**Product:** a floor-standing six-axis arc welding robot, complete with wire feeder and torch.

**Who needs it and why**
- Job shops that weld steel frames and brackets in batches.
- They lack welders, and want steady seams from one arm on one floor plate.

**Volume and price**
- 400 a year. A middle-priced machine: cost matters, but downtime matters more.

**Work**
- Payload 6 kg at the tool flange, with load moments of 10 N·m across the last axis and 5 N·m about it.
- Reach from the base's turning axis to the wrist centre: at least 1,200 mm.
- With torch and cables fitted: at least 300° about the base, 120° of wrist bend each way, 180° of tool twist each way.
- Speeds: three main axes 120°/s, forearm roll and wrist bend 300°/s, tool twist 450°/s.
- Repeatability ±0.2 mm.
- Welding current 350 A at 60% duty.

**Safety and surroundings**
- Spatter, grinding dust and fumes.
- No axis may drop when power fails.
- Hard stops on the three main axes.
- A torch collision must open the stop circuit.

**Must fit**
- Floor plate: four M16 anchors on a 280 mm square, and two 12 mm dowels 150 mm behind its centre, 105 mm to either side.
- Tool flange: ISO 9409-1-40-4-M6.
- Our 200 V servo cabinet: one power and one encoder cable, each with a shell-36 round connector.
- Sixteen user wires and a 6 mm air line to the upper arm.

**Handling and service**
- At most 200 kg with the welding outfit, for a workshop hoist.
- Grease points reachable from outside.

**Maker**
- A machine builder with its own machining and assembly.
- No budget for permanent metal moulds; castings come in small lots from jobbing foundries.

The designer's answer:

**1. What the loads are**

The flange carries 6 kg (59 N). A 10 N·m moment puts that load 170 mm beyond the bend axis. The feeder outfit adds about 9 kg at the elbow. I estimate 12 kg for the lower arm, 8 for the elbow housing, 11 for the forearm with its motors and 3 for the wrist. The worst case at rest is both arms level. For the base I take a tipping moment of 1,150 N·m, or 1,150 / (√2 × 0.28) = 2.9 kN on one anchor when the arm points over a corner. An emergency stop of the shoulder at 2,060 N·m raises that to about 5.2 kN, and the stress in base floor and turret deck from 45 to 81 MPa; both castings and the anchoring have still to be worked out for it.

**2. Where the elbow motor sits**

- *At the elbow.* The shoulder then holds everything. Weights acting at the elbow give (12 × 0.24 + 37 × 0.475) × 9.81 = 201 N·m. The forearm's own moment is (11 × 0.45 + 3 × 0.79 + 6 × 0.93 + 9 × 0.2) × 9.81 = 144 N·m. A 12.5 kg drive adds 58. The sum of 403 N·m exceeds the 395 available; a drive of half the weight leaves only 5%.
- *On the shoulder axis, with crank and rod.* The forearm keeps its angle while the lower arm swings, so one motor holds 201 N·m, plus about 10 for the rod, and the other at most 144.

I choose the second. Crank and housing tail are both 165 mm long, rod and lower arm both 475 mm. The price is two more pivots, and an elbow that cannot straighten.

**3. Three like main drives**

Each has a 1 kW motor and a 141:1 cycloidal reducer: 3.3 × 141 × 0.85 = 395 N·m, at 3000 / 141 = 21 rpm, or 128°/s. The reducers' own bearings carry the arm, so the turret needs no large separate bearing. The turning axis has no weight to hold; with about 45 kg·m² stretched out, 395 N·m reaches 120°/s in some 0.24 s, rotor neglected.

Sixteen M6 clamp each case by friction: 16 × 13.2 kN × 0.15 × 73 mm = 2,310 N·m, against 2,060 estimated in an emergency stop.

**4. Crank, rod and pivots**

Crank and lower arm stay at least 22° from flat. At 1,000 N·m peak the rod carries 1,000 / (0.165 × sin 22°) = 16.2 kN. Crank and rod are ductile iron. The 25 mm rod pins stand out on one side, so each runs in two 32005 taper bearings. A ground spacer between the cones takes the nut's clamp.

The elbow's 42 mm pins are pressed 25 mm deep into the aluminium housing. Lower arm and housing are A356: their weight loads the shoulder. Base and turret are iron, because weight there loads neither shoulder drive.

**5. Where the wrist motors sit**

- *Wrist motors behind the elbow* need two nested shafts along the forearm, with bevel gears for both axes.
- *Motors in the forearm* cost 2 × 0.9 kg × 0.54 m × 9.81 = 9.5 N·m at the elbow, but only cables and two short belts then run along the forearm.

I put the bend and twist motors crosswise in the forearm. Roll uses a hollow 50:1 strain-wave reducer behind a 20:32 belt, with the harness in a 21 mm tube through it.

| Axis | Path | Rated | Needed |
|---|---|---|---|
| Roll | belt, 50:1 | 17.5 N·m | √(10² + 5²) = 11 N·m, plus about 1 for the wrist |
| Bend | belt, 80:1 | 17.5 N·m | the same |
| Twist | belt, mitre pair, 50:1 | 7 N·m | 5 |

The forearm narrows to 88 mm outside and 76 inside. About 60 N·m there gives 2 MPa, so casting and stiffness set the 6 mm wall.

**6. Feeder and torch**

A feeder on the floor would mean a long wire conduit that moves with every axis. On the elbow housing the torch cable is 1,005 mm long. A 5 mm aluminium plate with a welded rib carries feeder, valve and terminal. A phenolic disc insulates the torch from the flange, and a collision sensor opens the stop circuit. Two slit clamps set the wire's tip on the twist axis.

The torch cable has three loose 16 mm² leads round a core hose for gas and wire, so it can twist over its whole length.

**7. Cables, brakes and stops**

The harness makes a slack loop in the base, rises in a spring conduit, makes a free turn round the shoulder and runs inside both arms. It is clamped on both sides of the main joints. All six motors have brakes. A steel dog meets a 20 mm pin in a urethane bush at 171° of turn; urethane pads stop shoulder and elbow.

**8. Making it**

- **Sand casting, ten patterns:** base, turret, lower arm, crank, rod, elbow housing, forearm, wrist body, belt cover and battery lid. At 400 a year without metal moulds this is the way to make hollow bodies. It asks for draft, rounded rims and core openings, which become service openings.
- **Turning, with grinding where bearings or seals run:** pins, caps, shafts, trunnion, flanges.
- **Milling:** torch clamps and stop dog.
- **Laser cutting, with bending where needed:** flat covers, connector panel, feeder plate, stand, cable ring.
- **Bought:** motors, reducers, bearings, seals, belts, lapped mitre gears, feeder, valve, sensor and torch.

**9. Assembly and service**

1. Lay the harness in the open base. Hang the turret over it, set it on props before anyone reaches under, clip the loop, lower the turret, screw it down and fit its motor. From here on, draw the harness through each link before that link is closed.
2. Set lower arm and crank between the cheeks, then push in both reducers from outside and add their motors.
3. Build the roll drive into the elbow housing; pin housing and rod.
4. Build the wrist into the forearm's fork on a bench, then join it to the roll flange.
5. Fit the bend and twist motors, their belts and the remaining covers.
6. Add feeder and torch. Zero the axes with a pin gauge in 4 mm holes beside each joint.

Main drives and pivots are greased through outside ports. The belts tighten by sliding the motors.

**10. Check against the brief**

| Target | Verdict |
|---|---|
| Payload 6 kg and its moments | Motor torque at rest suffices, see sections 2 and 5; wrist bearings and duty to be tested |
| Reach 1,200 mm | Met: 1,364 mm. The elbow stops 26° short of a straight line from shoulder to wrist centre |
| 300° about the base | Met by the axis and its harness: 340°; the fitting instructions ask for enough slack in the supply lines from the welding source to turn from stop to stop |
| Bend 120° each way, torch fitted | Missed as a general range. The axis turns 135° each way, but the torch clears only when turned aside with the forearm rolled about 35°. Before release the buyer must say whether that is enough; if not, torch mount and feeder plug must be laid out anew |
| Twist 180° each way | To be tested in every pose; the layout allows 200° each way with the wrist bent about 50° down |
| Speeds | Met for each axis alone: 128°/s; 337°/s for roll and bend, 540°/s for twist at the motors' 4,500 rpm limit |
| ±0.2 mm | To be tested |
| 350 A at 60% duty | Each of the torch cable's three leads carries 350 × √0.6 / 3 = 90 A; how warm they get in their sleeve isn't shown, and must be worked out and tested. Torch, neck and terminal are 350 A types whose duty is to be confirmed |
| 200 kg | Budget 157 kg; heavy castings may bring it to about 175. To be weighed |
| Holding without power | Brakes on all six axes; to be tested |
| Hard stops | Fitted on all three main axes; overrun to be tested. The turning axis's pin is sized for 65 J and 570 MPa, but 45 kg·m² at 120°/s brings 99 J, and at least 700 MPa: a stronger pin and bush must be found before release |
| Collision stop | Break contact in the stop circuit; to be tested |
| Spatter and dust | Missed: bearings are sealed and belts covered, but the 18 mm gap under the turret's skirt lets dust in on the harness loop. A brush ring must close it before release; how the skirt holds it, and how hard it may press on the base, have still to be worked out. The rest is to be tested |
| Floor plate, flange, connectors, user lines | Met: 18 mm holes on a 280 mm square, 12 mm dowel holes 150 mm behind and 105 mm to either side; four M6 on a 40 mm circle; two shell-36 sockets; 16 wires and a 6 mm hose to the elbow |
| Outside greasing | Met for shoulder drives and pivots; the base drive's inlet lies about 108 mm down in the well beside its motor, so a 200 mm screw-in nozzle and a key as long come with the robot, to be tested |
| Middle price | Not costed |
| Little downtime | Not shown: service intervals and repair times have still to be set |

Weak spots, of which I accept only the last:

- The torch cable flexes on roughly 25 to 30 mm at its guard springs in some poses, where 36 is usual for a still bend and 60 for a flexing one. It is a wearing part, but strands that break at 350 A can start a fire: guards that hold at least 60 mm in every pose must be fitted and tested before release. Their length and stiffness, and the length of cable between them, have still to be worked out.
- The inner rod bearing sees an estimated 32 kN at peak, against a static rating of about 33 kN. The pin sees about 280 MPa. Both need testing. An emergency stop at 2,060 N·m raises them to about 66 kN and 580 MPa. That is twice the bearing's rating, and a broken pivot drops the forearm: both pivots must be made strong enough for that stop before release. Whether larger bearings fit, or the rod must be held on both sides, has still to be worked out.
- The elbow pins' fit presses with 46 MPa. The load at the seat's edge is 25 MPa at rated torque, but 63 at peak and about 130 in an emergency stop, so the pins can work loose: deeper seats or a tighter fit must be designed before release.
- The crank motor turns by the sum of shoulder and elbow angles, so those two axes cannot both run at full speed in the same sense.

The changes still called for before release are not in the model yet: it has the torch mount, feeder plug, cable guards, rod pivots, elbow pin seats and stop pin described here, and it lacks the brush ring.

design.py (build123d, millimetres) builds the pieces and their assembly, and ends with product, the parts list, where each made piece names the folder of its shop programs. Its other words: bodies: what moves as one, the first standing still; joins: how the copies of a body hold; joints: a tree, each at 0 in the pose drawn; loops: pins that close a linkage; couples: gears, screws, belts and cables; order: each copy with the way it comes from, and how far; show: about six seconds of the product at work; stands: false if it is held, hung or bolted down; mounted: what a wall, door or bench holds; in_place: wound, tied or threaded where it sits; yearly: how many are made in a year; spec: the ratings, loads, sizes and flows of such a product; drives: what moves each axis; tools: tool points with their payload; unit: two parts of one bought reducer or screw; harnesses: wires and cables with their ends, holds and runs, cut to length. Part 1 of 5:

FILE: design.py
"""Six-axis arc welding robot with a parallel link, parked folded, with its wire feeder and torch."""

import math
from functools import cache
from typing import NamedTuple

from build123d import *


# ---------------------------------------------------------------- drawing aids

WAYS = {"+X": (1, 0, 0), "-X": (-1, 0, 0), "+Y": (0, 1, 0), "-Y": (0, -1, 0), "+Z": (0, 0, 1), "-Z": (0, 0, -1)}
PITCH = {3: 0.5, 4: 0.7, 5: 0.8, 6: 1, 8: 1.25, 10: 1.5, 12: 1.75, 16: 1.5, 20: 1.5}
UP, DOWN = (Align.CENTER, Align.CENTER, Align.MIN), (Align.CENTER, Align.CENTER, Align.MAX)
CENTRE = [(0, 0)]
LEAD_IN, DRAFT, PLAY, PILOT_PLAY, PRESS = 0.5, 1.5, 0.04, 0.02, 0.04
SEAT, SMALL_SEAT, TIGHT = 0.012, 0.004, 0.016  # bearing seats: k5 shafts, k5 and K6 at the wrist's small bearings, and N7 bores
SLOPE = math.tan(math.radians(DRAFT))


class Holes(NamedTuple):
    """Like holes in one face. kind: "drill", "fit" (bored or reamed, with a lead-in), "blind" (drilled), "pin" (blind, reamed),
    "tap" (blind) or "tap through". channel: the depth to which a tap drill goes on as a grease way."""
    face: Plane
    spots: list
    d: float
    depth: float
    kind: str = "drill"
    channel: float = 0

    def seats(self, lift=0):
        return [self.face.location * Pos(a, b, lift) for a, b in self.spots]

    @property
    def drilled(self):
        return max(self.depth + 3 * PITCH[self.d], self.channel) if self.kind == "tap" else self.depth + 0.5 * (self.kind == "pin")

    def opposite(self):
        """The same holes in the piece that lies on this face."""
        return self._replace(face=Plane(self.face.origin, self.face.x_dir, -self.face.z_dir), spots=[(a, -b) for a, b in self.spots])


def facing(way, x=0, y=0, z=0):
    return Plane((x, y, z), (0, 1, 0) if way[1] == "X" else (1, 0, 0), WAYS[way])


def polar(r, angle, start=(0, 0)):
    return start[0] + r * math.cos(math.radians(angle)), start[1] + r * math.sin(math.radians(angle))


def rim_face(face, r, angle, height=0):
    """The plane that touches a round of this radius about a face's normal."""
    return Plane(face.location * Rot(0, 0, angle) * facing("+X", r, z=height).location)


def zero_mark(face):
    """Each axis has one such hole on either side of its joint; a two-pin gauge bridges them while its encoder is zeroed"""
    return Holes(face, CENTRE, 4, 4, "pin")


def bolt_circle(d, count, first=0):
    return [polar(d / 2, first + 360 * k / count) for k in range(count)]


def corners(a, b):
    return [(i * a / 2, j * b / 2) for i, j in ((-1, -1), (1, -1), (1, 1), (-1, 1))]


def outline(points, plane=Plane.XY):
    """A closed sketch through corners (a, b) or (a, b, radius)."""
    turn = sum(p[0] * q[1] - q[0] * p[1] for p, q in zip(points, [*points[1:], points[0]]))
    with BuildSketch(plane) as sketch:
        Polygon(*[p[:2] for p in (points if turn > 0 else points[::-1])], align=None)
        for a, b, radius in (p for p in points if len(p) == 3):
            fillet(sketch.vertices().sort_by_distance((a, b, 0))[0], radius)
    return sketch.sketch


def oblong(a0, a1, b0, b1, r):
    return [(a0, b0, r), (a1, b0, r), (a1, b1, r), (a0, b1, r)]


def oval(x0, r0, x1, r1, plane=Plane.XY):
    """Two circles on the x axis and the tangents between them."""
    touch = math.degrees(math.acos((r0 - r1) / (x1 - x0)))
    with BuildSketch(plane) as sketch:
        with BuildLine():
            first = CenterArc((x0, 0), r0, touch, 360 - 2 * touch)
            second = CenterArc((x1, 0), r1, -touch, 2 * touch)
            Line(first @ 1, second @ 0)
            Line(second @ 1, first @ 0)
        make_face()
    return sketch.sketch


def spin(profile, at=Plane.XY, mode=Mode.ADD):
    """Revolves corners (diameter, height) or (diameter, height, radius) about the normal of a plane."""
    half = outline([(p[0] / 2, *p[1:]) for p in profile], Plane(at.origin, at.x_dir, -at.y_dir))
    revolve(half, Axis(at.origin, at.z_dir), mode=mode)


def disc(d, z0, z1, at=Plane.XY, mode=Mode.ADD):
    with Locations(at.offset(z0)):
        Cylinder(d / 2, z1 - z0, align=UP, mode=mode)


def block(x0, x1, y0, y1, z0, z1, mode=Mode.ADD):
    with Locations((x0, y0, z0)):
        Box(x1 - x0, y1 - y0, z1 - z0, align=Align.MIN, mode=mode)


def boss(d, height, at, edge=3):
    """A drafted round boss with a rounded rim."""
    spin([(0, 0), (d, 0), (d - 2 * height * SLOPE, height, edge), (0, height)], at)


def drawn(points, y0, y1, parting=0, edge=0):
    """A side outline drawn from its parting to y0 and to y1, with draft and rounded rims."""
    with BuildPart() as part:
        extrude(outline(points, facing("-Y", y=parting)), parting - y0, taper=DRAFT)
        extrude(outline([(p[0], -p[1], *p[2:]) for p in points], facing("+Y", y=parting)), y1 - parting, taper=DRAFT)
        if edge:
            sides = part.faces().sort_by(Axis.Y)
            fillet(sides[0].edges() + sides[-1].edges(), edge)
    return part.part


def sink(*tables):
    """Cuts tables of holes into the part being built."""
    cutters = []
    for holes in tables:
        with BuildPart(mode=Mode.PRIVATE) as cutter:
            Cylinder(holes.d / 2, holes.depth, align=DOWN)
            if holes.kind == "tap":
                Cylinder((holes.d - PITCH[holes.d]) / 2, holes.drilled, align=DOWN)
            if holes.kind == "pin":
                Cylinder(holes.d / 2 - 0.1, holes.drilled, align=DOWN)
            if holes.kind in ("pin", "blind") or holes.channel:
                r = (holes.d - PITCH[holes.d]) / 2 if holes.channel else holes.d / 2 - 0.1 * (holes.kind == "pin")
                with Locations((0, 0, -holes.drilled)):
                    Cone(0, r, 0.6 * r, align=DOWN)
            if holes.kind == "fit":
                Cone(holes.d / 2 - LEAD_IN, holes.d / 2 + LEAD_IN, 2 * LEAD_IN, align=DOWN)
        cutters += [seat * cutter.part for seat in holes.seats()]
    add(cutters, mode=Mode.SUBTRACT)


def course(start, legs, distance=math.inf):
    """The plane at a distance along legs (length, angle), which leave a plane along its normal and curve toward its -y; a third number turns that side."""
    place = start.location
    for length, angle, *side in legs:
        share, r, aside = min(max(distance / length, 0), 1), length / math.radians(angle or 1), Rot(0, 0, sum(side))
        place = place * (aside * Pos(0, -r) * Rot(share * angle, 0, 0) * Pos(0, r) * aside.inverse() if angle else Pos(0, 0, share * length))
        distance -= length
    return Plane(place)


def even(rows, step):
    """Rows at even steps, on curves that pass through the given ones and never overshoot them."""
    rates = [[(v - u) / (b[0] - a[0]) for u, v in zip(a, b)] for a, b in zip(rows, rows[1:])]
    slopes = [rates[0], *([2 * p * q / (p + q) if p * q > 0 else 0 for p, q in zip(a, b)] for a, b in zip(rates, rates[1:])), rates[-1]]
    count, out = round((rows[-1][0] - rows[0][0]) / step), []
    for i in range(count + 1):
        s = rows[0][0] + (rows[-1][0] - rows[0][0]) * i / count
        k = max(j for j in range(len(rows) - 1) if rows[j][0] <= s)
        h = rows[k + 1][0] - rows[k][0]
        t = (s - rows[k][0]) / h
        out.append([(1 - t) ** 2 * ((1 + 2 * t) * a + t * h * p) + t * t * ((3 - 2 * t) * b + (t - 1) * h * q)
                    for a, b, p, q in zip(rows[k], rows[k + 1], slopes[k], slopes[k + 1])])
    return out


# ---------------------------------------------------------------- axes and pose

SHOULDER_X, SHOULDER_Z = 150, 565
ARM_LENGTH, CRANK_LENGTH, ELBOW_OFFSET, FOREARM_LENGTH, FLANGE_DISTANCE = 475, 165, 120, 760, 100
ARM_DIP, CRANK_DIP, FOREARM_RISE, FOREARM_ROLL, WRIST_BEND, TOOL_TWIST = 4, 26, 21, -6, 135, -15
TAIL_X, TAIL_Z = polar(CRANK_LENGTH, 180 + CRANK_DIP - FOREARM_RISE)

# ---------------------------------------------------------------- main drives: heights from the reducer's output face

CARRIER_D, SPIGOT_D, CASE_D, CARRIER_SEAL_D = 118, 133, 159, 128
CASE_NOSE, CASE_FRONT, CASE_BACK, CASE_END, CARRIER_SEAT, MOTOR_FACE, RECESS = 5, 21, 47, 53, 41, 77, 3
# Sixteen M6 of class 12.9 clamp each case: 16 x 13.2 kN x 0.15 x 73 mm = 2310 N m, against 2060 in an emergency stop.
CASE_SPOTS = bolt_circle(146, 16, 180 / 16)
ADAPTER_SPOTS = CASE_SPOTS[::4]
CHEEK_CASE_SPOTS = [spot for spot in CASE_SPOTS if spot not in ADAPTER_SPOTS]
CARRIER_SPOTS = [polar(46, post + side) for post in (60, 180, 300) for side in (-23, 0, 23)]  # three M10 of class 12.9 through each post
MOTOR_SQUARE, MOTOR_PILOT, MOTOR_FLANGE, MOTOR_BODY, MOTOR_LENGTH, ENCODER_SQUARE = 120, 110, 12, 104, 146, 78
MOTOR_SHAFT_D, MOTOR_SHAFT, PINION_END, PINION_SEAT = 19, 35, 2, 22
MOTOR_SPOTS, MOTOR_SEAMS = bolt_circle(145, 4, 45), (48, 68)
POWER_SOCKET, ENCODER_SOCKET = (20, -58, MOTOR_BODY), (-14, -42, 132)
GREASE_R = 42  # grease enters beside the motor, passes the whole reducer and leaves at a spur gear of the output face

# ---------------------------------------------------------------- base

FOOT_SQUARE, FOOT_HEIGHT, ANCHOR_SQUARE, DRUM_D, DRUM_HEIGHT, IRON_WALL = 334, 18, 280, 328, 160, 8
BASE_FLOOR, DECK_WALL = 16, 12  # each carries the whole tipping moment, 45 MPa at 1150 N m
BOX_END, BOX_WIDTH, BOX_HEIGHT, PANEL_T = 288, 206, 140, 3
S_OUTPUT, S_STOP_R, LOOP_R, LOOP_ANGLE, CLIP_REACH, GROMMET_D = 85, 100, 130, -30, 15, 22
# S stop: at 171 degrees a dog under the turret meets a pin, which tilts on its foot in a urethane bush. The drive's peak bends the pin with 360 MPa;
# an overrun of 65 J takes 8 mm, 16 kN and 570 MPa
STOP_PIN_D, STOP_PIN_FOOT, STOP_PIN_TOP, STOP_LUG, BUSH_D, BUSH_LENGTH, BUSH_GRIP = 20, 22, 111, 27, 40, 32, 0.5
STOP_PIN_OUTSIDE = [(24.5, STOP_PIN_FOOT), (25.5, STOP_PIN_FOOT + LEAD_IN), (25.5, STOP_PIN_FOOT + 4), (STOP_PIN_D, STOP_PIN_FOOT + 8), (STOP_PIN_D, STOP_PIN_TOP - 1),
                    (STOP_PIN_D - 2, STOP_PIN_TOP)]
DOG_WIDTH, DOG_HALF, DOG_FOOT, DOG_NOSE, DOG_HEIGHT = 28, 40, 16, 6, 42
DOG_SIDE = [(DOG_HALF, 0, 1), (DOG_HALF, DOG_FOOT, 1), (DOG_NOSE, DOG_FOOT, 7), (DOG_NOSE, DOG_HEIGHT, 1)]
DOG_OUTLINE = [*DOG_SIDE, *[(-a, b, r) for a, b, r in DOG_SIDE[::-1]]]
DOG_HOLES = Holes(facing("+Z", z=DOG_FOOT), [(0, -27), (0, 27)], 11, DOG_FOOT)
DOG_SINKS = DOG_HOLES._replace(d=18, depth=7.5)
DOG_DOWEL = Holes(facing("-Z"), CENTRE, 10, 11, "pin")
GREASE_ANGLE, GREASE_Z, GREASE_RIB = 110, 63, 11  # a rib carries the S reducer's grease way across the ring
LID_X, LID_LENGTH, LID_WIDTH, LID_HEIGHT, LID_WALL, LID_SEAT = 238, 92, 138, 62, 4, 58
LID_SPOTS, BOARD_SPOTS = corners(79, 125), corners(48, 68)
BOARD_Y, BOARD_SIZE, BOARD_T, SPACER_HEIGHT = -14, (56, 76), 1.6, 8
CELL_HOLDER = (-10, 19)  # pin 1 of a Keystone 2460 holder
HOLDER_PEGS = [(CELL_HOLDER[0] + a, CELL_HOLDER[1] - b) for a, b in ((6, 2.75), (-6, 49.23))]
PANEL_SPOTS = [*corners(188, 122), (0, -61), (0, 61)]
BIG_SOCKETS, BIG_SOCKET_D, BIG_SOCKET_FLANGE, BIG_SOCKET_SCREWS = [(-39, -16), (39, -16)], 57.15, 63.5, corners(49.2, 49.2)  # MIL-DTL-5015, shell 36
SMALL_SOCKETS, SOCKET_NECK = [(-26, 40), (6, 40), (48, 36)], 16
CLIP_SPOT = polar(LOOP_R + CLIP_REACH, LOOP_ANGLE)

ANCHOR_HOLES = Holes(facing("+Z", z=FOOT_HEIGHT), corners(ANCHOR_SQUARE, ANCHOR_SQUARE), 18, FOOT_HEIGHT)  # for M16 anchors
ANCHOR_FACES = ANCHOR_HOLES._replace(d=34, depth=1)
PEDESTAL_SEAT = Holes(facing("+Z", z=S_OUTPUT + RECESS), CENTRE, CARRIER_D, RECESS, "fit")
PEDESTAL_TAPS = Holes(facing("+Z", z=S_OUTPUT), CARRIER_SPOTS, 10, 22, "tap")
BUSH_SEAT = Holes(PEDESTAL_SEAT.face, [(-S_STOP_R, 0)], BUSH_D, BUSH_LENGTH, "fit")
STOP_PIN_WELL = Holes(BUSH_SEAT.face, BUSH_SEAT.spots, 26, S_OUTPUT + RECESS - STOP_PIN_FOOT)
BASE_GREASE_WAY = Holes(PEDESTAL_TAPS.face, [polar(GREASE_R, GREASE_ANGLE)], 5, S_OUTPUT - GREASE_Z, "blind")
BASE_GREASE_PORT = Holes(rim_face(Plane.XY, DRUM_D / 2 - 2, GREASE_ANGLE, GREASE_Z), CENTRE, 12, 16, "tap", DRUM_D / 2 - GREASE_R + 1)
LOCATING_HOLES = Holes(facing("-Z"), [(-150, -105), (-150, 105)], 12, 10, "pin")  # for two dowels in the floor plate
BASE_MARK = zero_mark(rim_face(Plane.XY, DRUM_D / 2 - 3.5, 135, 140))
BASE_CLIP_TAP = Holes(facing("+Z", z=45), [polar(LOOP_R - CLIP_REACH, LOOP_ANGLE)], 5, 11, "tap")
PANEL_TAPS = Holes(facing("+X", BOX_END, z=BOX_HEIGHT / 2), PANEL_SPOTS, 5, 9, "tap")
LID_TAPS = Holes(facing("+Z", LID_X, z=BOX_HEIGHT), LID_SPOTS, 4, 2 * IRON_WALL, "tap through")
BOARD_TAPS = Holes(facing("+Z", LID_X, BOARD_Y, BOX_HEIGHT), BOARD_SPOTS, 3, IRON_WALL, "tap through")
BATTERY_WAY = Holes(LID_TAPS.face, [(0, 45)], GROMMET_D, IRON_WALL)
EARTH_TAP, EARTH_RING_T = Holes(LID_TAPS.face, [(-28, 33)], 5, IRON_WALL, "tap through"), 0.8

# ---------------------------------------------------------------- turret

SKIRT_D, SKIRT_BOTTOM, DECK, WELL_D, HUB_D, TURRET_WALL = 370, 150, 270, 176, 196, 7
CHEEK_IN, CHEEK_OUT, HEAD_D, SHOULDER_OUTPUT, LUG_Y = 82, 136, 180, 77, 192
EYE_X, EYE_Y, EYE_Z, CONDUIT_FOOT = 88, 112, 658, (108, 56)
# A spring conduit stands in a fitting on the deck, and leads the harness up into the lower arm's fork, beside the link rod's way.
FITTING_D, FITTING_HEIGHT, FITTING_SEAT = 40, 60, 46
CONDUIT_D, CONDUIT_WIRE, CONDUIT_PITCH, CONDUIT_LEGS = 34, 3, 4.2, [(15, 0), (64, 33, 53), (55, 43, -110), (52, 8, -110), (15, 0)]
# height, rear edge, front edge, outer face
CHEEK_ROWS = [(215, -50, 128, 150), (262, -48, 160, 152), (305, -22, 181, 152), (400, 14, 226, 152), (430, 25, 234, 151),
              (470, 40, 235, 135), (520, 58, 235, 133), (560, 72, 235, 133)]
FLARE_ROWS = [(236, -58, 112, 190), (248, -56, 112, 189), (276, -34, 118, 168), (300, -18, 124, 156), (326, -4, 128, 150)]
# out from the middle, rear end, front end, underside, top
LUG_ROWS = [(112, -134, 122, 206, 263), (158, -94, 119, 207, 260), (180, -78, 118, 208, 255), (LUG_Y, -64, 116, 209, 250)]
CHEEK_RIB = [(28, 260), (36, 260), (81, 480), (73, 480)]
BRIDGE_OUTLINE = [(150, 255), (176, 255), (168, 362, 4), (158, 362, 4)]
STOP_FACE = Plane((188, 27, 315), (0, 1, 0), (polar(1, 30)[0], 0, polar(1, 30)[1]))
BUMPER_SIZE, BUMPER_HEIGHT, BUMPER_FOOT = (78, 46), 37, 8  # the lower arm's back meets it 0.7 degrees past its forward limit
PAD_SIZE, PAD_HEIGHT = (40, 28), 23
# The lower arm's belly meets a pad on this ledge 1 degree behind its parked limit
REAR_STOP_FACE = Plane(Pos(SHOULDER_X, 0, SHOULDER_Z) * Rot(0, -ARM_DIP, 0) * Pos(-110, 59, -40 - PAD_HEIGHT) * Rot(0, 0, 90))
REAR_LEDGE, REAR_LEDGE_DEPTH = oblong(-21, 30, -28, 15, 3), 30
HUB_LUG, HUB_LUG_HEIGHT = oblong(70, S_STOP_R + 17, -DOG_HALF - 3, DOG_HALF + 3, 6), 29
ADAPTER_BACK = CHEEK_OUT - SHOULDER_OUTPUT

HUB_SEAT = Holes(facing("-Z", z=S_OUTPUT + CASE_BACK), CENTRE, SPIGOT_D, 8, "fit")
HUB_TAPS = Holes(HUB_SEAT.face, CASE_SPOTS, 6, 12, "tap")
DOG_TAPS = Holes(facing("-Z", S_STOP_R, z=S_OUTPUT + CASE_BACK), DOG_HOLES.spots, 10, 19, "tap")
HUB_DOWEL = DOG_DOWEL._replace(face=DOG_TAPS.face)
WELL_PORT_ANGLE = 90
WELL_PORTS = Holes(facing("+Z", z=S_OUTPUT + MOTOR_FACE), bolt_circle(144, 2, WELL_PORT_ANGLE), 6, 10, "tap through")  # grease inlets
DECK_CLIP_TAP = Holes(facing("-Z", *CLIP_SPOT, 244), CENTRE, 5, 11, "tap")
WELL_SEAT = Holes(HUB_SEAT.face.offset(-HUB_SEAT.depth), CENTRE, MOTOR_PILOT, 22, "fit")
WELL_TAPS = Holes(HUB_SEAT.face, MOTOR_SPOTS, 8, MOTOR_FACE - CASE_BACK, "tap through")
DECK_GLAND_TAP = Holes(facing("+Z", *CONDUIT_FOOT, DECK + 2), CENTRE, 20, 20, "tap through")
DECK_WAY = Holes(facing("+Z", 124, 0, DECK + 2), CENTRE, GROMMET_D, 20)
EYE_TAPS = Holes(facing("+Z", EYE_X, z=EYE_Z), [(0, -EYE_Y), (0, EYE_Y)], 12, 21, "tap")
STOP_TAPS = Holes(STOP_FACE, [(-22, 0), (22, 0)], 12, 15, "tap")
REAR_PAD_TAP = Holes(REAR_STOP_FACE, CENTRE, 6, 10, "tap")
DECK_EARTH_TAP = Holes(facing("+Z", 110, -48, DECK + 2), CENTRE, 5, 20, "tap through")
SKIRT_INLET = Holes(rim_face(Plane.XY, SKIRT_D / 2, 173, 248), CENTRE, 6, 12, "tap through")  # for greasing the harness loop
# S, L and U are zeroed in the parked pose, the wrist stretched out.
TURRET_MARKS = [zero_mark(face) for face in (rim_face(Plane.XY, SKIRT_D / 2, 135, 160), facing("+Z", SHOULDER_X, 97, EYE_Z + 1),
                                             facing("+Z", SHOULDER_X, -97, SHOULDER_Z + HEAD_D / 2 + 1.5))]
FORK_TAPS = Holes(facing("-Y", 124, -156, 370), corners(108, 50), 10, 14, "tap through")
VENT_FACES = Holes(facing("-X", SHOULDER_X - 94, z=SHOULDER_Z), corners(216, 24), 13, 6.5)
VENT_TAPS = Holes(VENT_FACES.face.offset(-VENT_FACES.depth), VENT_FACES.spots, 6, 10, "tap through")  # they show a leak at the case's faces
CHEEK_SIDES = (("+Y", 1), ("-Y", -1))
HEAD_BORES = [Holes(facing(way, SHOULDER_X, s * CHEEK_OUT, SHOULDER_Z), CENTRE, 160, ADAPTER_BACK - CASE_FRONT, "fit") for way, s in CHEEK_SIDES]
HEAD_SEATS = [Holes(bore.face.offset(-bore.depth), CENTRE, SPIGOT_D, 16, "fit") for bore in HEAD_BORES]
HEAD_TAPS = [Holes(seat.face, CASE_SPOTS, 6, seat.depth, "tap through") for seat in HEAD_SEATS]
CHEEK_WAYS = [Holes(facing(way, 112, s * 153, 425), CENTRE, GROMMET_D, 14) for way, s in CHEEK_SIDES]

# The adapter is centred on the reducer's case and bears on its flange, clear of the cheek, so that its four screws clamp the case too
ADAPTER_OUTSIDE = [(158.5, CASE_BACK), (159.5, CASE_BACK + LEAD_IN), (159.5, ADAPTER_BACK + 0.3), (HEAD_D - 2, ADAPTER_BACK + 0.3), (HEAD_D - 2, MOTOR_FACE - 2),
                   (HEAD_D - 6, MOTOR_FACE)]
ADAPTER_INSIDE = [(SPIGOT_D + 0.6, CASE_BACK), (SPIGOT_D, CASE_BACK + 0.3), (SPIGOT_D, CASE_END + 3), (MOTOR_PILOT, CASE_END + 3), (MOTOR_PILOT, MOTOR_FACE - 1),
                  (MOTOR_PILOT + 1, MOTOR_FACE)]
ADAPTER_HOLES = Holes(facing("+Z", z=MOTOR_FACE), ADAPTER_SPOTS, 6.6, MOTOR_FACE - CASE_BACK)
ADAPTER_POCKETS = Holes(facing("-Z", z=CASE_BACK), [(a, -b) for a, b in CHEEK_CASE_SPOTS], 10.5, 7)  # over the heads of the case screws
ADAPTER_SINKS = ADAPTER_HOLES._replace(d=11, depth=7)
ADAPTER_TAPS = Holes(ADAPTER_HOLES.face, MOTOR_SPOTS, 8, 15, "tap")
ADAPTER_PORT = Holes(ADAPTER_HOLES.face, [(0, 66)], 6, 8, "tap", MOTOR_FACE - CASE_BACK)  # air vent
ADAPTER_INLET = Holes(rim_face(Plane.XY, HEAD_D / 2 - 1, 115, 67), CENTRE, 6, 7, "tap", (HEAD_D - MOTOR_PILOT) / 2)

# ---------------------------------------------------------------- lower arm, crank and rod: x along the link, +z toward the rod

# along, near side, far side, back, belly
ARM_ROWS = [(10, -27, 70, -58, 44), (110, -27, 69, -57, 38), (205, -29, 67, -53, 33), (320, -44, 64, -48, 31), (395, -56, 63, -44, 31),
            (430, -64, 64, -41, 34), (470, -65, 65, -40, 36)]
ARM_PARTING, ARM_WALL, ARM_CORNER = 20, 7, 9
DRIVEN_RING_D, DRIVEN_RING_IN, IDLE_RING_D, IDLE_RING_OUT, IDLE_RING_IN = 178, 50, 136, -29, -2
FORK_GAP, FORK_OUT, ELBOW_BOSS_D = 42, 76, 100
SHOULDER_WALL, ELBOW_WALL, SHOULDER_GLAND_Y, GLAND_PLATE_T = 92, 396, 15, 4
GLAND_PLATE_SPOTS, GLAND_WINDOWS = [(0, -23), (0, 23)], [oblong(-12, 12, -12, 12, 8), oblong(-15, 15, -16, 16, 8)]
CRANK_NOTCH = [(108, 70), (108, 18, 6), (196, 18, 6), (196, 70)]
ELBOW_CAP_SPOTS, TAIL_CAP_SPOTS = bolt_circle(80, 3, 10), bolt_circle(56, 3, 95)
TAPER_D, TAPER_WIDTH, CUP_WIDTH, PIVOT_SHOULDER = 47, 15, 11.5, (38, 42)  # 32005 to ISO 355, back to back on a shoulder between the cups

ARM_SEAT = Holes(facing("+Y", y=SHOULDER_OUTPUT + RECESS), CENTRE, CARRIER_D, RECESS, "fit")
ARM_TAPS = Holes(facing("+Y", y=SHOULDER_OUTPUT), CARRIER_SPOTS, 10, SHOULDER_OUTPUT - DRIVEN_RING_IN, "tap through")
IDLE_SEAT = Holes(facing("-Y", y=IDLE_RING_OUT), CENTRE, 80 - TIGHT, 18, "fit")
IDLE_RELIEF = Holes(IDLE_SEAT.face.offset(-IDLE_SEAT.depth), CENTRE, 70, 3)
FORK_BORES = [Holes(facing(way, ARM_LENGTH, s * FORK_OUT), CENTRE, TAPER_D - TIGHT, FORK_OUT - FORK_GAP, "fit") for way, s in CHEEK_SIDES]
FORK_CAP_TAPS = [Holes(bore.face, ELBOW_CAP_SPOTS, 5, 12, "tap") for bore in FORK_BORES]
GLAND_PLATE_TAPS = [Holes(facing("-X", SHOULDER_WALL, SHOULDER_GLAND_Y, -2), GLAND_PLATE_SPOTS, 5, 10, "tap"),
                    Holes(facing("+X", ELBOW_WALL, 0, -6), GLAND_PLATE_SPOTS, 5, 10, "tap")]
ARM_EARTH_TAP = GLAND_PLATE_TAPS[1]._replace(spots=[(28, 14)])
PAD_TAP = Holes(facing("+Z", 322, 0, 34), CENTRE, 6, 12, "tap through")  # the pad meets the rod's shank at U 1.3, and its eye at U -128.6
ARM_BOLT_TAP = Holes(facing("+Z", -52, -15, 54), CENTRE, 8, 14, "tap")
LINK_GREASE_DEPTH = 16
ARM_GREASE_WAY = Holes(ARM_TAPS.face, [polar(GREASE_R, 240)], 4, LINK_GREASE_DEPTH, "blind")
ARM_GREASE_PORT = Holes(rim_face(ARM_TAPS.face, DRIVEN_RING_D / 2, 240, -LINK_GREASE_DEPTH), CENTRE, 6, 9, "tap", DRIVEN_RING_D / 2 - GREASE_R + 2)
ARM_MARK = zero_mark(rim_face(ARM_TAPS.face, DRIVEN_RING_D / 2, 90 + ARM_DIP, -LINK_GREASE_DEPTH))

CRANK_PARTING, CRANK_DISC_D, CRANK_IN, JOURNAL_D, JOURNAL_SHOULDER_D, JOURNAL_SHOULDER, JOURNAL_END = -46, 134, -33, 50 + SEAT, 57, -28, -11
SHOULDER_BEARING_Y = JOURNAL_SHOULDER + 1  # clear of the shoulder, so that the two reducers cannot clamp it endwise
PIVOT_OUT, PIVOT_IN, PIVOT_BOSS_D = -60, -18, 70
CRANK_SEAT = Holes(facing("-Y", y=-SHOULDER_OUTPUT - RECESS), CENTRE, CARRIER_D, RECESS, "fit")
CRANK_TAPS = Holes(facing("-Y", y=-SHOULDER_OUTPUT), CARRIER_SPOTS, 10, 22, "tap")
CRANK_BORE = Holes(facing("-Y", CRANK_LENGTH, PIVOT_OUT), CENTRE, TAPER_D - TIGHT, -PIVOT_OUT - PIVOT_SHOULDER[1], "fit")
CRANK_INNER_BORE = CRANK_BORE._replace(face=facing("+Y", CRANK_LENGTH, PIVOT_IN), depth=PIVOT_IN + PIVOT_SHOULDER[0])
CRANK_LIP = Holes(CRANK_BORE.face.offset(-CRANK_BORE.depth), CENTRE, 40, PIVOT_SHOULDER[1] - PIVOT_SHOULDER[0])
CRANK_GREASE_WAY = Holes(CRANK_TAPS.face, [polar(GREASE_R, 120)], 4, LINK_GREASE_DEPTH, "blind")
CRANK_GREASE_PORT = Holes(rim_face(CRANK_TAPS.face, CRANK_DISC_D / 2, 120, -LINK_GREASE_DEPTH), CENTRE, 6, 9, "tap", CRANK_DISC_D / 2 - GREASE_R + 2)
CRANK_MARK = zero_mark(rim_face(CRANK_TAPS.face, CRANK_DISC_D / 2, -90 - CRANK_DIP, -LINK_GREASE_DEPTH))

ROD_HALF, ROD_EYE_D, ROD_PIN_D, ELBOW_PIN_D = 15, 48, 25, 42
ROD_OUTLINE = [(0, -17), (40, -17, 80), (112, 2, 200), (ARM_LENGTH, -14), (ARM_LENGTH, 19), (108, 35, 200), (36, 17, 80), (0, 17)]
ROD_EYES = Holes(facing("+Y", y=ROD_HALF), [(0, 0), (ARM_LENGTH, 0)], ROD_PIN_D, 2 * ROD_HALF, "fit")
# Turned pieces: corners (diameter, height) from the low end; at the pivots, heights count from the arm's middle plane.
# The rod pin is a headed bolt without a step, and its nut clamps rod, collar, cones and spacer. At the drive's peak, 22 degrees from flat, the rod carries 16.2 kN:
# 280 MPa in the pin, and 32 kN on the inner bearing, whose static rating is 33 kN or more.
ROD_PIN_OUTSIDE = [(31, -ROD_HALF - 4), (32, -ROD_HALF - 3.5), (32, -ROD_HALF), (ROD_PIN_D + PRESS, -ROD_HALF), (ROD_PIN_D + PRESS, ROD_HALF - 1), (ROD_PIN_D + SEAT, ROD_HALF),
                   (ROD_PIN_D + SEAT, 55.5), (24, 56), (20, 56), (20, 65), (18, 66)]
ROD_PIN_RELIEF = (17.6, 56, 59)
# Each elbow pin sits 25 deep in a boss: 46 MPa of fit, against 25 MPa at the seat's edge at rated torque and 63 at the peak
LUG_IN, LUG_OUT, LUG_PAD_D, LUG_BOSS_IN, LUG_BOSS_D, ELBOW_BEARING_Y = 22, 40, 56, 14, 62, 54
ELBOW_PIN_OUTSIDE = [(ELBOW_PIN_D - 1, LUG_BOSS_IN), (ELBOW_PIN_D + 0.07, LUG_BOSS_IN + 1), (ELBOW_PIN_D + 0.07, LUG_OUT), (46, LUG_OUT), (46, 43), (32, 43),
                     (32, ELBOW_BEARING_Y - 1), (31, ELBOW_BEARING_Y), (25 + SEAT, ELBOW_BEARING_Y), (25 + SEAT, 68), (24, 69)]
ELBOW_PIN_TAP = Holes(facing("+Z", z=69), CENTRE, 10, 14, "tap")  # for a puller
ELBOW_SHIM = (46.8, 37, 0.5)  # DIN 988, picked to set the bearings' preload
ELBOW_CAP_FOOT = ELBOW_BEARING_Y + TAPER_WIDTH + ELBOW_SHIM[2]
ELBOW_CAP_OUTSIDE = [(46, ELBOW_CAP_FOOT), (TAPER_D - PLAY, ELBOW_CAP_FOOT + LEAD_IN), (TAPER_D - PLAY, FORK_OUT), (94, FORK_OUT), (94, 82), (92, 83), (68, 83), (65, 88), (60, 90)]
ELBOW_CAP_INSIDE = [(40, ELBOW_CAP_FOOT), (40, 80), (0, 80)]
ELBOW_CAP_HOLES = Holes(facing("+Z", z=83), ELBOW_CAP_SPOTS, 5.5, 7)
ELBOW_CAP_SINKS = ELBOW_CAP_HOLES._replace(d=10, depth=3)
ELBOW_CAP_PORT = Holes(facing("+Z", z=90), CENTRE, 6, 10, "tap through")
TAIL_CAP_OUTSIDE = [(TAPER_D - 1, 55), (TAPER_D - PLAY, 55.5), (TAPER_D - PLAY, 60), (66, 60), (66, 63), (64, 64), (47, 64), (45, 70), (41, 72)]
CRANK_CAP_OUTSIDE = [(TAPER_D - 1, 55), (TAPER_D + 2 * PRESS, 55.5), (TAPER_D + 2 * PRESS, 60), (50, 60), (48, 70), (44, 72)]
CAGE_ROOM_D = 44  # the least housing bore beside the cage of a 32005
PIVOT_CAP_INSIDE = [(CAGE_ROOM_D, 55), (CAGE_ROOM_D, 58), (37, 58), (37, 67), (0, 67)]
TAIL_CAP_HOLES = Holes(facing("+Z", z=64), TAIL_CAP_SPOTS, 4.5, 4)
PIVOT_CAP_PORT = Holes(facing("+Z", z=72), CENTRE, 6, 5, "tap through")
PIVOT_BEARINGS = (PIVOT_SHOULDER[0] - TAPER_WIDTH, PIVOT_SHOULDER[1])
PIVOT_SPACER = (30, ROD_PIN_D + 0.1, PIVOT_SHOULDER[1] - PIVOT_SHOULDER[0])  # it takes the nut's clamp from cone to cone, and is ground to set the preload
COLLAR_D = 37
COLLAR_OUTSIDE = [(COLLAR_D, ROD_HALF), (COLLAR_D, PIVOT_BEARINGS[0] - 1.5), (COLLAR_D - 1.5, PIVOT_BEARINGS[0])]  # the seal's lip runs on it
COLLAR_INSIDE = [(ROD_PIN_D + 1, ROD_HALF), (ROD_PIN_D + 0.06, ROD_HALF + LEAD_IN), (ROD_PIN_D + 0.06, PIVOT_BEARINGS[0])]

# ---------------------------------------------------------------- elbow housing: origin on the elbow, x along the forearm

HOUSING_HALF, HOUSING_FRONT, NOSE_END, NOSE_D, COVER_T = 62, 84, 100, 128, 2
PLATE_BEND, PLATE_T, PLATE_BACK_SLOPE, PLATE_FRONT_SLOPE, BACK_SLOPE = (0, 0, 196), 5, 24, 14, 68
PLATE_BACK = Plane(Pos(PLATE_BEND) * Rot(0, -PLATE_BACK_SLOPE, 0))
PLATE_FRONT = Plane(Pos(PLATE_BEND) * Rot(0, -PLATE_FRONT_SLOPE, 0))
BACK_FACE = Plane(Pos(TAIL_X, 0, TAIL_Z) * Rot(0, -BACK_SLOPE, 0) * Pos(0, 0, 37))
SOCKET_FACE = Plane(facing("-Y", -31, -HOUSING_HALF - 1, 101).location * Rot(0, 0, PLATE_BACK_SLOPE))
HOUSING_OUTLINE = [(HOUSING_FRONT, 62, 10), (HOUSING_FRONT, 188, 10), (-14, 188, 20), (-150.5, 127.5, 8), (-177, 62, 8)]
ROOF_STEP, ROOF_STEP_DEPTH = oblong(-200, 4, -31, 20, 12), 1.5  # the near side steps back under the feeder plate
HOUSING_ROOM = [(72, 70, 6), (72, 179, 6), (0, 179, 20), (-138, 116, 6), (-157, 70, 6)]
TAIL_OUTLINE = [(-52, 86), (-166, 86), (-203, -5), (-135, -30)]
TAIL_ROOM = [(-85, 82, 4), (-190, 82, 4), (-200, 32, 4), (-122, 22, 4)]
NEAR_LUG = [(72, 70), (-110, 70), (-128, -7), (-40, -7, 12), (-32, -39, 22), (30, -39, 30)]
FAR_LUG = [(72, 70), (-62, 70), (-34, -39, 30), (30, -39, 30)]
ROLL_MOTOR_Y, ROLL_MOTOR_X, ROLL_WALL, ROLL_BOX_END = 99.5, 42, 6, 140
SMALL_SQUARE, SMALL_PILOT, SMALL_LENGTH, SMALL_SHAFT, SHAFT_D, SHAFT_FLAT = 60, 50, 86, 25, 10, 4.5
SMALL_SPOTS = bolt_circle(70, 4, 45)
SMALL_POWER_SOCKET, SMALL_ENCODER_SOCKET = (-32, 0, -48), (-32, 0, -68)
ROLL_BACK, ROLL_SEAT, ROLL_FRONT, ROLL_OUTPUT, ROLL_CASE_D, ROLL_SPIGOT_D, ROLL_OUTPUT_D, ROLL_INPUT_D = 70, 84, 104, 116, 110, 74, 86, 38
ROLL_CASE_SPOTS, ROLL_OUTPUT_SPOTS, ROOT_SPOTS = bolt_circle(100, 8, 22.5), bolt_circle(60, 6, 30), bolt_circle(108, 6)
ROOT_X, ROOT_SEAT, ROOT_PILOT = 128, 172, 80
ROOT_RIM, ROLL_FLANGE_D = NOSE_END + 1, 121  # the forearm's rim reaches back over the roll flange
ROLL_COVER_SPOTS = [(-22, -37), (34, -20), (34, 20), (-22, 37)]
BACK_COVER_SPOTS, SOCKET_PLATE_SPOTS = [(8, -39), (122, -50), (122, 50), (82, 50)], [(-47, 3), (48, 3)]
USER_SOCKET_SPOT, AIR_PORT_SPOT = (19, -2), (-21, -2)

NOSE_BORE = Holes(facing("+X", NOSE_END, z=ELBOW_OFFSET), CENTRE, ROLL_CASE_D + 1, NOSE_END - ROLL_SEAT)
NOSE_SEAT = Holes(facing("+X", ROLL_SEAT, z=ELBOW_OFFSET), CENTRE, ROLL_SPIGOT_D, 14, "fit")
NOSE_TAPS = Holes(NOSE_SEAT.face, ROLL_CASE_SPOTS, 4, 14, "tap through")
ROLL_COVER_TAPS = Holes(facing("+X", HOUSING_FRONT, ROLL_MOTOR_Y, ELBOW_OFFSET), ROLL_COVER_SPOTS, 4, 8, "tap")
ROLL_MOTOR_WAY = Holes(facing("+X", ROLL_MOTOR_X + ROLL_WALL, ROLL_MOTOR_Y, ELBOW_OFFSET), CENTRE, SMALL_PILOT + 4, ROLL_WALL)
ROLL_MOTOR_HOLES = Holes(ROLL_MOTOR_WAY.face, SMALL_SPOTS, 7, ROLL_WALL)  # the motor slides 1.5 either way to tension the belt
LUG_BORES = [Holes(facing(way, y=s * LUG_OUT), CENTRE, ELBOW_PIN_D, LUG_OUT - LUG_BOSS_IN, "fit") for way, s in CHEEK_SIDES]
TAIL_FACE = Holes(facing("-Y", TAIL_X, -HOUSING_HALF, TAIL_Z), CENTRE, 80, HOUSING_HALF + PIVOT_OUT)
TAIL_BORE = CRANK_BORE._replace(face=facing("-Y", TAIL_X, PIVOT_OUT, TAIL_Z))
TAIL_INNER_BORE = CRANK_INNER_BORE._replace(face=facing("+Y", TAIL_X, PIVOT_IN, TAIL_Z))
TAIL_LIP = CRANK_LIP._replace(face=TAIL_BORE.face.offset(-TAIL_BORE.depth))
TAIL_TAPS = Holes(TAIL_BORE.face, TAIL_CAP_SPOTS, 4, 10, "tap")
TAIL_GREASE_PORT = Holes(rim_face(TAIL_INNER_BORE.face, PIVOT_BOSS_D / 2, 175, -6), CENTRE, 6, 6, "tap")
TAIL_GREASE_WAY = Holes(TAIL_GREASE_PORT.face, CENTRE, 2.5, (PIVOT_BOSS_D - TAIL_LIP.d) / 2 + 1)  # it opens between the inner cup and its seal
BACK_TAPS = Holes(BACK_FACE, BACK_COVER_SPOTS, 5, 8.5, "tap")
SOCKET_PLATE_TAPS = Holes(SOCKET_FACE, SOCKET_PLATE_SPOTS, 4, 8, "tap through")
ROOF_TAPS = Holes(PLATE_BACK.offset(-PLATE_T), [(x, y) for x in (-120, -32) for y in (-26, 32)], 6, 14, "tap through")
POST_TAP = Holes(facing("-Y", -6, 7, 97), CENTRE, 5, 11, "tap")
HOUSING_EARTH_TAP = Holes(facing("-Y", -50, 50, 90), CENTRE, 5, HOUSING_HALF - 50, "tap through")
HOUSING_MARK = zero_mark(facing("-Z", NOSE_END - 7, z=ELBOW_OFFSET - NOSE_D / 2))

TUBE_COLLAR = ROLL_OUTPUT + 3  # the cable tube's collar is shut in between reducer and flange
ROLL_FLANGE_OUTSIDE = [(ROLL_FLANGE_D - 1, 110), (ROLL_FLANGE_D, 110.5), (ROLL_FLANGE_D, ROOT_X - 0.5), (ROLL_FLANGE_D - 1, ROOT_X), (ROOT_PILOT - PLAY, ROOT_X),
                       (ROOT_PILOT - PLAY, 130.5), (ROOT_PILOT - 1, 131)]
ROLL_FLANGE_INSIDE = [(ROLL_OUTPUT_D + 1, 110), (ROLL_OUTPUT_D, 110.5), (ROLL_OUTPUT_D, ROLL_OUTPUT), (44.4, ROLL_OUTPUT),
                      (44.4, TUBE_COLLAR), (26, TUBE_COLLAR), (26, 131)]
ROLL_FLANGE_HOLES = Holes(facing("+Z", z=131), ROLL_OUTPUT_SPOTS, 5.5, 15)
ROLL_FLANGE_TAPS = Holes(facing("+Z", z=ROOT_X), ROOT_SPOTS, 6, 12.5, "tap")
CABLE_TUBE_OUTSIDE = [(24.6, 43), (25.6, 44), (25.6, ROLL_OUTPUT + 0.2), (44, ROLL_OUTPUT + 0.2), (44, TUBE_COLLAR), (26.06, TUBE_COLLAR), (26.06, 130), (25.4, 131)]
CABLE_TUBE_INSIDE = [(23, 43), (21, 45), (21, 129), (23, 131)]

# ---------------------------------------------------------------- forearm and wrist: x along the roll axis, from above the elbow

# along, half width, half height, fullness
FOREARM_ROWS = [(ROOT_RIM, 64, 64, 2), (170, 64, 64, 2), (225, 54, 54, 2), (285, 46, 46, 2), (360, 44, 44, 2), (400, 47, 45, 2.1), (450, 55, 48, 2.7), (500, 56, 50, 3.2),
                (660, 56, 51, 3.2)]
FOREARM_WALL, FORK_R, FORK_START_R, FORK_START, FORK_HALF, LEG_IN, CROTCH_X = 6, 50, 42, 485, 57, 40, 645
MOTOR_ROOM = [(41, -34, 5), (41, 34, 5), (20, 43, 20), (-20, 43, 20), (-41, 34, 5), (-41, -34, 5), (-20, -43, 20), (20, -43, 20)]
TIE_LUG_X = 425
LEDGE_Y, MOTOR_PLATE_T, WINDOW = 48, 3, 67
MOTOR_PLATE_SIZE, MOTOR_PLATE_SPOTS, LEDGE_SIZE = (94, 62), corners(79, 24), (99, 66, 8.5)
COVER_HEIGHT, COVER_WALL, COVER_SEAT = 23, 3.5, 12
COVER_SPOTS = [(FORK_START - 36, 0), (660, -41), (FOREARM_LENGTH + 44.5, 0), (660, 41)]
WAVE_LENGTH, WAVE_FLANGE = 26, 8
# flange, spigot, output, case bolt circle, output bolt circle, cup: strain-wave units of size 20 and 17
BEND_UNIT, TWIST_UNIT = (79, 63, 52, 71, 30, 50), (73, 56, 44, 65, 17, 42)
BEND_CASE_SPOTS, BEND_OUTPUT_SPOTS = bolt_circle(BEND_UNIT[3], 6), bolt_circle(BEND_UNIT[4], 6)  # the belts pass 10 clear of the case screws' heads
TWIST_CASE_SPOTS, TWIST_OUTPUT_SPOTS = bolt_circle(TWIST_UNIT[3], 6, 30), bolt_circle(TWIST_UNIT[4], 6)
WRIST_D, WRIST_HALF, WRIST_NOSE_D, HOLDER_TOP, QUILL_D, QUILL_NOSE = 97, 38, 74, 61, 40, 27
TRUNNION_D, TRUNNION_FOOT, TRUNNION_FLANGE, SUPPORT_BEARING = 44, QUILL_NOSE, 42, 50
BEND_OUTPUT, TWIST_OUTPUT = FORK_HALF - WAVE_LENGTH, HOLDER_TOP + WAVE_LENGTH
INNER_BEARING, OUTER_BEARING, PULLEY_FOOT, PULLEY_LENGTH, PULLEY_TEETH_FROM, BELT_FROM, BELT_WIDTH = 30, 53, 59, 14, 5.5, 5.9, 6
BELT_PITCH, BELT_LINE, GROOVE_D, GROOVE_DEPTH, PULLEY_TEETH, ROLL_PULLEY_TEETH = 5, 0.57, 3.2, 2.1, 20, 32  # HTD 5M
BEND_BELT, TWIST_BELT = 600, 475
B_MOTOR_X, T_MOTOR_X = (FOREARM_LENGTH - (length - PULLEY_TEETH * BELT_PITCH) / 2 for length in (BEND_BELT, TWIST_BELT))
BEVEL_MODULE, BEVEL_TEETH, SET_SCREW_Z = 2, 16, 10
BEVEL_GAP = [(1.1, -2), (1.35, -0.8), (1.65, 0), (2.05, 0.8), (2.8, 2)]  # half width and height of a tooth gap at the heel

ROOT_RECESS = Holes(facing("-X", ROOT_RIM), CENTRE, ROLL_FLANGE_D + 0.6, ROOT_X - ROOT_RIM)
ROLL_MARK = zero_mark(facing("-Z", ROOT_X + 8, z=-NOSE_D / 2 - 0.5))
ROOT_BORE = Holes(facing("-X", ROOT_X), CENTRE, ROOT_PILOT, 10, "fit")
ROOT_HOLES = Holes(ROOT_BORE.face, ROOT_SPOTS, 6.6, ROOT_SEAT - ROOT_X)
SCALLOP_D = 12
SCALLOP = oblong(ROOT_SEAT, 275, -7.8, 7.8, 2.6)
LEDGES = [facing("+Y", B_MOTOR_X, LEDGE_Y), facing("-Y", T_MOTOR_X, -LEDGE_Y)]
LEDGE_TAPS = [Holes(ledge, MOTOR_PLATE_SPOTS, 4, LEDGE_Y - MOTOR_ROOM[0][0], "tap through") for ledge in LEDGES]
# Each motor is plugged through a hand hole in the opposite side, under the other belt's cover
HAND_HOLE, HAND_HOLE_DEPTH = oblong(-18, 18, -26, 26, 12), 17
HAND_HOLES = [facing("+Y", T_MOTOR_X + 45, FORK_HALF), facing("-Y", B_MOTOR_X - 29, -FORK_HALF)]
FOREARM_EARTH_TAP = Holes(facing("-Y", B_MOTOR_X + 2, -FORK_HALF), CENTRE, 5, FORK_HALF - MOTOR_ROOM[0][0], "tap through")
FORK_MARK, WRIST_MARK = zero_mark(facing("+Z", FOREARM_LENGTH, -LEDGE_Y, FORK_R)), zero_mark(facing("+Z", y=-28, z=WRIST_D / 2 - 0.5))
COVER_TAPS = [Holes(facing(way, y=s * FORK_HALF), COVER_SPOTS, 4, 10, "tap") for way, s in CHEEK_SIDES]
BEND_BORE = Holes(facing("+Y", FOREARM_LENGTH, FORK_HALF), CENTRE, BEND_UNIT[0] + 0.5, WAVE_FLANGE)
BEND_SEAT = Holes(BEND_BORE.face.offset(-WAVE_FLANGE), CENTRE, BEND_UNIT[1], 9, "fit")
BEND_TAPS = Holes(BEND_SEAT.face, BEND_CASE_SPOTS, 4, 9, "tap through")

SUPPORT_SEAT = Holes(facing("-Y", FOREARM_LENGTH, -FORK_HALF), CENTRE, BEND_UNIT[1], FORK_HALF - LEG_IN, "fit")
SUPPORT_TAPS = Holes(SUPPORT_SEAT.face, BEND_CASE_SPOTS, 4, 10, "tap")

WRIST_CLEARANCE = Holes(facing("+Y", y=WRIST_HALF), CENTRE, 66, 5)
WRIST_SEAT = Holes(facing("+Y", y=BEND_OUTPUT + 2), CENTRE, BEND_UNIT[2], 2, "fit")
WRIST_HOLES = Holes(facing("+Y", y=BEND_OUTPUT), BEND_OUTPUT_SPOTS, 4.5, 6)
TRUNNION_SEAT = Holes(facing("-Y", y=-WRIST_HALF), CENTRE, TRUNNION_D, WRIST_HALF - TRUNNION_FOOT + 0.5, "fit")  # only the flange bears
TRUNNION_TAPS = Holes(TRUNNION_SEAT.face, bolt_circle(53, 6, 30), 4, 9, "tap")
WRIST_ROOM = Holes(TRUNNION_SEAT.face, CENTRE, TRUNNION_D - 2, WRIST_HALF + BEND_OUTPUT - WRIST_HOLES.depth)
WRIST_NOSE_SEAT = Holes(facing("+X", FORK_HALF), CENTRE, QUILL_D, 45, "fit")
WRIST_PORTS = Holes(facing("-X", -WRIST_D / 2), [(-12, 0), (12, 0)], 6, 28, "tap through")  # grease inlet and vent
WRIST_NOSE_TAPS = Holes(WRIST_NOSE_SEAT.face, TWIST_CASE_SPOTS, 4, 10, "tap")

QUILL_SPIGOT = HOLDER_TOP + 3  # it centres the twist reducer on its input shaft
QUILL_OUTSIDE = [(QUILL_D - 1, QUILL_NOSE), (QUILL_D - PILOT_PLAY, QUILL_NOSE + 1), (QUILL_D - PILOT_PLAY, FORK_HALF), (TWIST_UNIT[0], FORK_HALF), (TWIST_UNIT[0], HOLDER_TOP),
                 (TWIST_UNIT[5] - PILOT_PLAY, HOLDER_TOP), (TWIST_UNIT[5] - PILOT_PLAY, QUILL_SPIGOT - LEAD_IN), (TWIST_UNIT[5] - 1, QUILL_SPIGOT)]
QUILL_BORE = 22 - SMALL_SEAT
QUILL_INSIDE = [(23, QUILL_NOSE), (QUILL_BORE, QUILL_NOSE + 0.5), (QUILL_BORE, PULLEY_FOOT), (19, PULLEY_FOOT), (19, QUILL_SPIGOT)]
SHAFT_SEAL, SEAL_TOP = (SHAFT_D, 17, 3), PULLEY_FOOT + 3.2  # it keeps the grease from the belts
SEALED_BORE = [(QUILL_BORE, PULLEY_FOOT), (SHAFT_SEAL[1], PULLEY_FOOT), (SHAFT_SEAL[1], SEAL_TOP - 0.3), (SHAFT_SEAL[1] + 0.6, SEAL_TOP)]
TRUNNION_OUTSIDE = [(TRUNNION_D - 1, TRUNNION_FOOT), (TRUNNION_D - PILOT_PLAY, TRUNNION_FOOT + 1), (TRUNNION_D - PILOT_PLAY, WRIST_HALF), (61, WRIST_HALF), (61, TRUNNION_FLANGE),
                    (44, TRUNNION_FLANGE), (44, SUPPORT_BEARING), (40 + SEAT, SUPPORT_BEARING), (40 + SEAT, FORK_HALF), (39, FORK_HALF + 1), (39, SEAL_TOP)]
TRUNNION_INSIDE = [(23, TRUNNION_FOOT), (QUILL_BORE, TRUNNION_FOOT + 0.5), *SEALED_BORE]
TRUNNION_HOLES = Holes(facing("+Z", z=TRUNNION_FLANGE), TRUNNION_TAPS.spots, 4.5, TRUNNION_FLANGE - WRIST_HALF)
HOLDER_FLANGE = [(78.5, FORK_HALF), (78.5, HOLDER_TOP)]
RETAINER_FOOT = SUPPORT_BEARING - 2
RETAINER_OUTSIDE = [(SUPPORT_SEAT.d - 1, RETAINER_FOOT), (SUPPORT_SEAT.d - PLAY, RETAINER_FOOT + LEAD_IN), (SUPPORT_SEAT.d - PLAY, FORK_HALF), *HOLDER_FLANGE]
RETAINER_INSIDE = [(53, RETAINER_FOOT), (52 - TIGHT, RETAINER_FOOT + LEAD_IN), (52 - TIGHT, FORK_HALF), (48, FORK_HALF), (48, HOLDER_TOP)]
JACKING_TAPS = Holes(facing("+Z", z=HOLDER_TOP), bolt_circle(BEND_UNIT[3], 2, 90), 4, HOLDER_TOP - FORK_HALF, "tap through")
HOLDER_OUTSIDE = [(BEND_UNIT[5] - 1, OUTER_BEARING), (BEND_UNIT[5] - PILOT_PLAY, OUTER_BEARING + 0.5), (BEND_UNIT[5] - PILOT_PLAY, FORK_HALF), *HOLDER_FLANGE,
                  (30, HOLDER_TOP), (27, SEAL_TOP)]
HOLDER_INSIDE = [(23, OUTER_BEARING), (QUILL_BORE, OUTER_BEARING + 0.5), *SEALED_BORE]
QUILL_HOLES = Holes(facing("+Z", z=HOLDER_TOP), TWIST_CASE_SPOTS, 4.5, HOLDER_TOP - FORK_HALF)
HOLDER_HOLES = QUILL_HOLES._replace(spots=BEND_CASE_SPOTS)
QUILL_SPACER = (21.9, 19, OUTER_BEARING - INNER_BEARING - 6)  # faced to leave 0.05 of end play at most behind the circlip
# Ring and groove to DIN 472, 22 x 1: it keeps each bevel shaft's bearings from moving toward the mesh
CIRCLIP_T, CIRCLIP_WIDTH, CIRCLIP_OFFSET, CIRCLIP_LUG_D, CIRCLIP_EYE_D, CIRCLIP_EYE_R, CIRCLIP_GAP = 1, 2, 0.5, 4, 2, 9.3, 60
CIRCLIP_GROOVE = (23, INNER_BEARING - CIRCLIP_T, INNER_BEARING + 0.1)
SHAFT_END = PULLEY_FOOT + PULLEY_LENGTH
BEVEL_SHAFT_END, BEND_HUB = SHAFT_END + 2, 41
# Ring and groove to DIN 471, 10 x 1: it keeps the bend and twist wave generators from being drawn into their cups
SHAFT_CLIP_D, SHAFT_CLIP_WIDTH, SHAFT_CLIP_OFFSET, SHAFT_CLIP_LUG_D, SHAFT_CLIP_EYE_D, SHAFT_CLIP_EYE_R, SHAFT_CLIP_GAP = 9.6, 1.8, 0.4, 3.4, 1.5, 6.4, 40
BEND_GROOVE, TWIST_GROOVE = (SHAFT_CLIP_D, BEND_HUB - CIRCLIP_T, BEND_HUB + 0.1), (SHAFT_CLIP_D, SHAFT_END - 0.1, SHAFT_END + CIRCLIP_T)
BEND_SHAFT_OUTSIDE = [(7, 33), (8 + SMALL_SEAT, 33.5), (8 + SMALL_SEAT, 38), (SHAFT_D + SMALL_SEAT, 38), (SHAFT_D + SMALL_SEAT, 51), (13, 51), (13, OUTER_BEARING), (SHAFT_D + SMALL_SEAT, OUTER_BEARING),
                      (SHAFT_D + SMALL_SEAT, SHAFT_END - 0.5), (SHAFT_D - 1, SHAFT_END)]
GEAR_BORE, GEAR_HUB_D, GEAR_FRONT, GEAR_BACK, GEAR_SEAT = 8, 16, 12.8, 27.5, 28
GEAR_SHIM = (14, GEAR_BORE + 0.1, GEAR_SEAT - GEAR_BACK)  # DIN 988, picked to set the mesh
GEAR_FLAT, GEAR_TAP = (GEAR_FRONT, GEAR_SEAT - 1.5, GEAR_BORE / 2 - 0.5), Holes(facing("+X", GEAR_HUB_D / 2, z=24), CENTRE, 4, 5, "tap through")
BEVEL_SHAFT_OUTSIDE = [(GEAR_BORE - 1, GEAR_FRONT), (GEAR_BORE + TIGHT, GEAR_FRONT + LEAD_IN), (GEAR_BORE + TIGHT, GEAR_SEAT), (13, GEAR_SEAT), (13, INNER_BEARING),
                       (SHAFT_D + SMALL_SEAT, INNER_BEARING), (SHAFT_D + SMALL_SEAT, BEVEL_SHAFT_END - LEAD_IN), (SHAFT_D - 1, BEVEL_SHAFT_END)]
PULLEY_FLAT, WAVE_FLAT = (64, SHAFT_END), (38, 50)
BEVEL_FLAT = (PULLEY_FLAT[0], BEVEL_SHAFT_END)
NOSE_RING_OUTSIDE = [(WRIST_NOSE_D, HOLDER_TOP + WAVE_FLANGE), (WRIST_NOSE_D, 88), (WRIST_NOSE_D - 2, 89)]
NOSE_RING_INSIDE = [(57, HOLDER_TOP + WAVE_FLANGE), (56.1, HOLDER_TOP + WAVE_FLANGE + 0.5), (56.1, 89)]
NOSE_RING_HOLES = Holes(facing("+Z", z=89), TWIST_CASE_SPOTS, 4.5, 20)
NOSE_MARK, FLANGE_MARK = zero_mark(facing("+X", WRIST_NOSE_D / 2, z=82)), zero_mark(facing("+X", 25, z=93))
# Tool flange to ISO 9409-1-40-4-M6: rim 50 h8, recess 25 H7, four M6 and a 6 H7 dowel hole on a 40 circle
FLANGE_OUTSIDE = [(49, TWIST_OUTPUT - 2), (50, TWIST_OUTPUT - 1.5), (50, FLANGE_DISTANCE - 0.5), (49, FLANGE_DISTANCE)]
FLANGE_FLOOR = 90  # the screw heads leave the standard's 6 mm of the recess free
FLANGE_INSIDE = [(TWIST_UNIT[2], TWIST_OUTPUT - 2), (TWIST_UNIT[2], TWIST_OUTPUT), (8, TWIST_OUTPUT), (8, FLANGE_FLOOR), (25, FLANGE_FLOOR), (25, FLANGE_DISTANCE - 0.5),
                 (26, FLANGE_DISTANCE)]
FLANGE_HOLES = Holes(facing("+Z", z=FLANGE_FLOOR), TWIST_OUTPUT_SPOTS, 4.5, FLANGE_FLOOR - TWIST_OUTPUT)
FLANGE_TAPS = Holes(facing("+Z", z=FLANGE_DISTANCE), bolt_circle(40, 4, 45), 6, 8, "tap")
FLANGE_DOWEL = Holes(FLANGE_TAPS.face, [(0, 20)], 6, 15, "fit")

# ---------------------------------------------------------------- welding outfit: on the plate, x runs from its bend; at the torch, from the wrist centre

PLATE_NEAR, PLATE_FAR, PLATE_NOSE, PLATE_HEEL, PLATE_TAIL, PLATE_RADIUS = -78, 108, 312, -156, -326, 25
TAIL_NEAR, TAIL_FAR, PLATE_TAPER = -22, 78, (40, 130)
RING_D, RING_WIDTH, RING_T, RING_KINKS, RING_FOOT, RING_FOOT_HOLE = 48, 20, 2, (135, 120), 22, 8
RING_HOLE = Holes(PLATE_BACK, [(-304, 10)], 6.6, PLATE_T)
PLATE_SLOT = oblong(133, 143, -49, -21, 4.9)
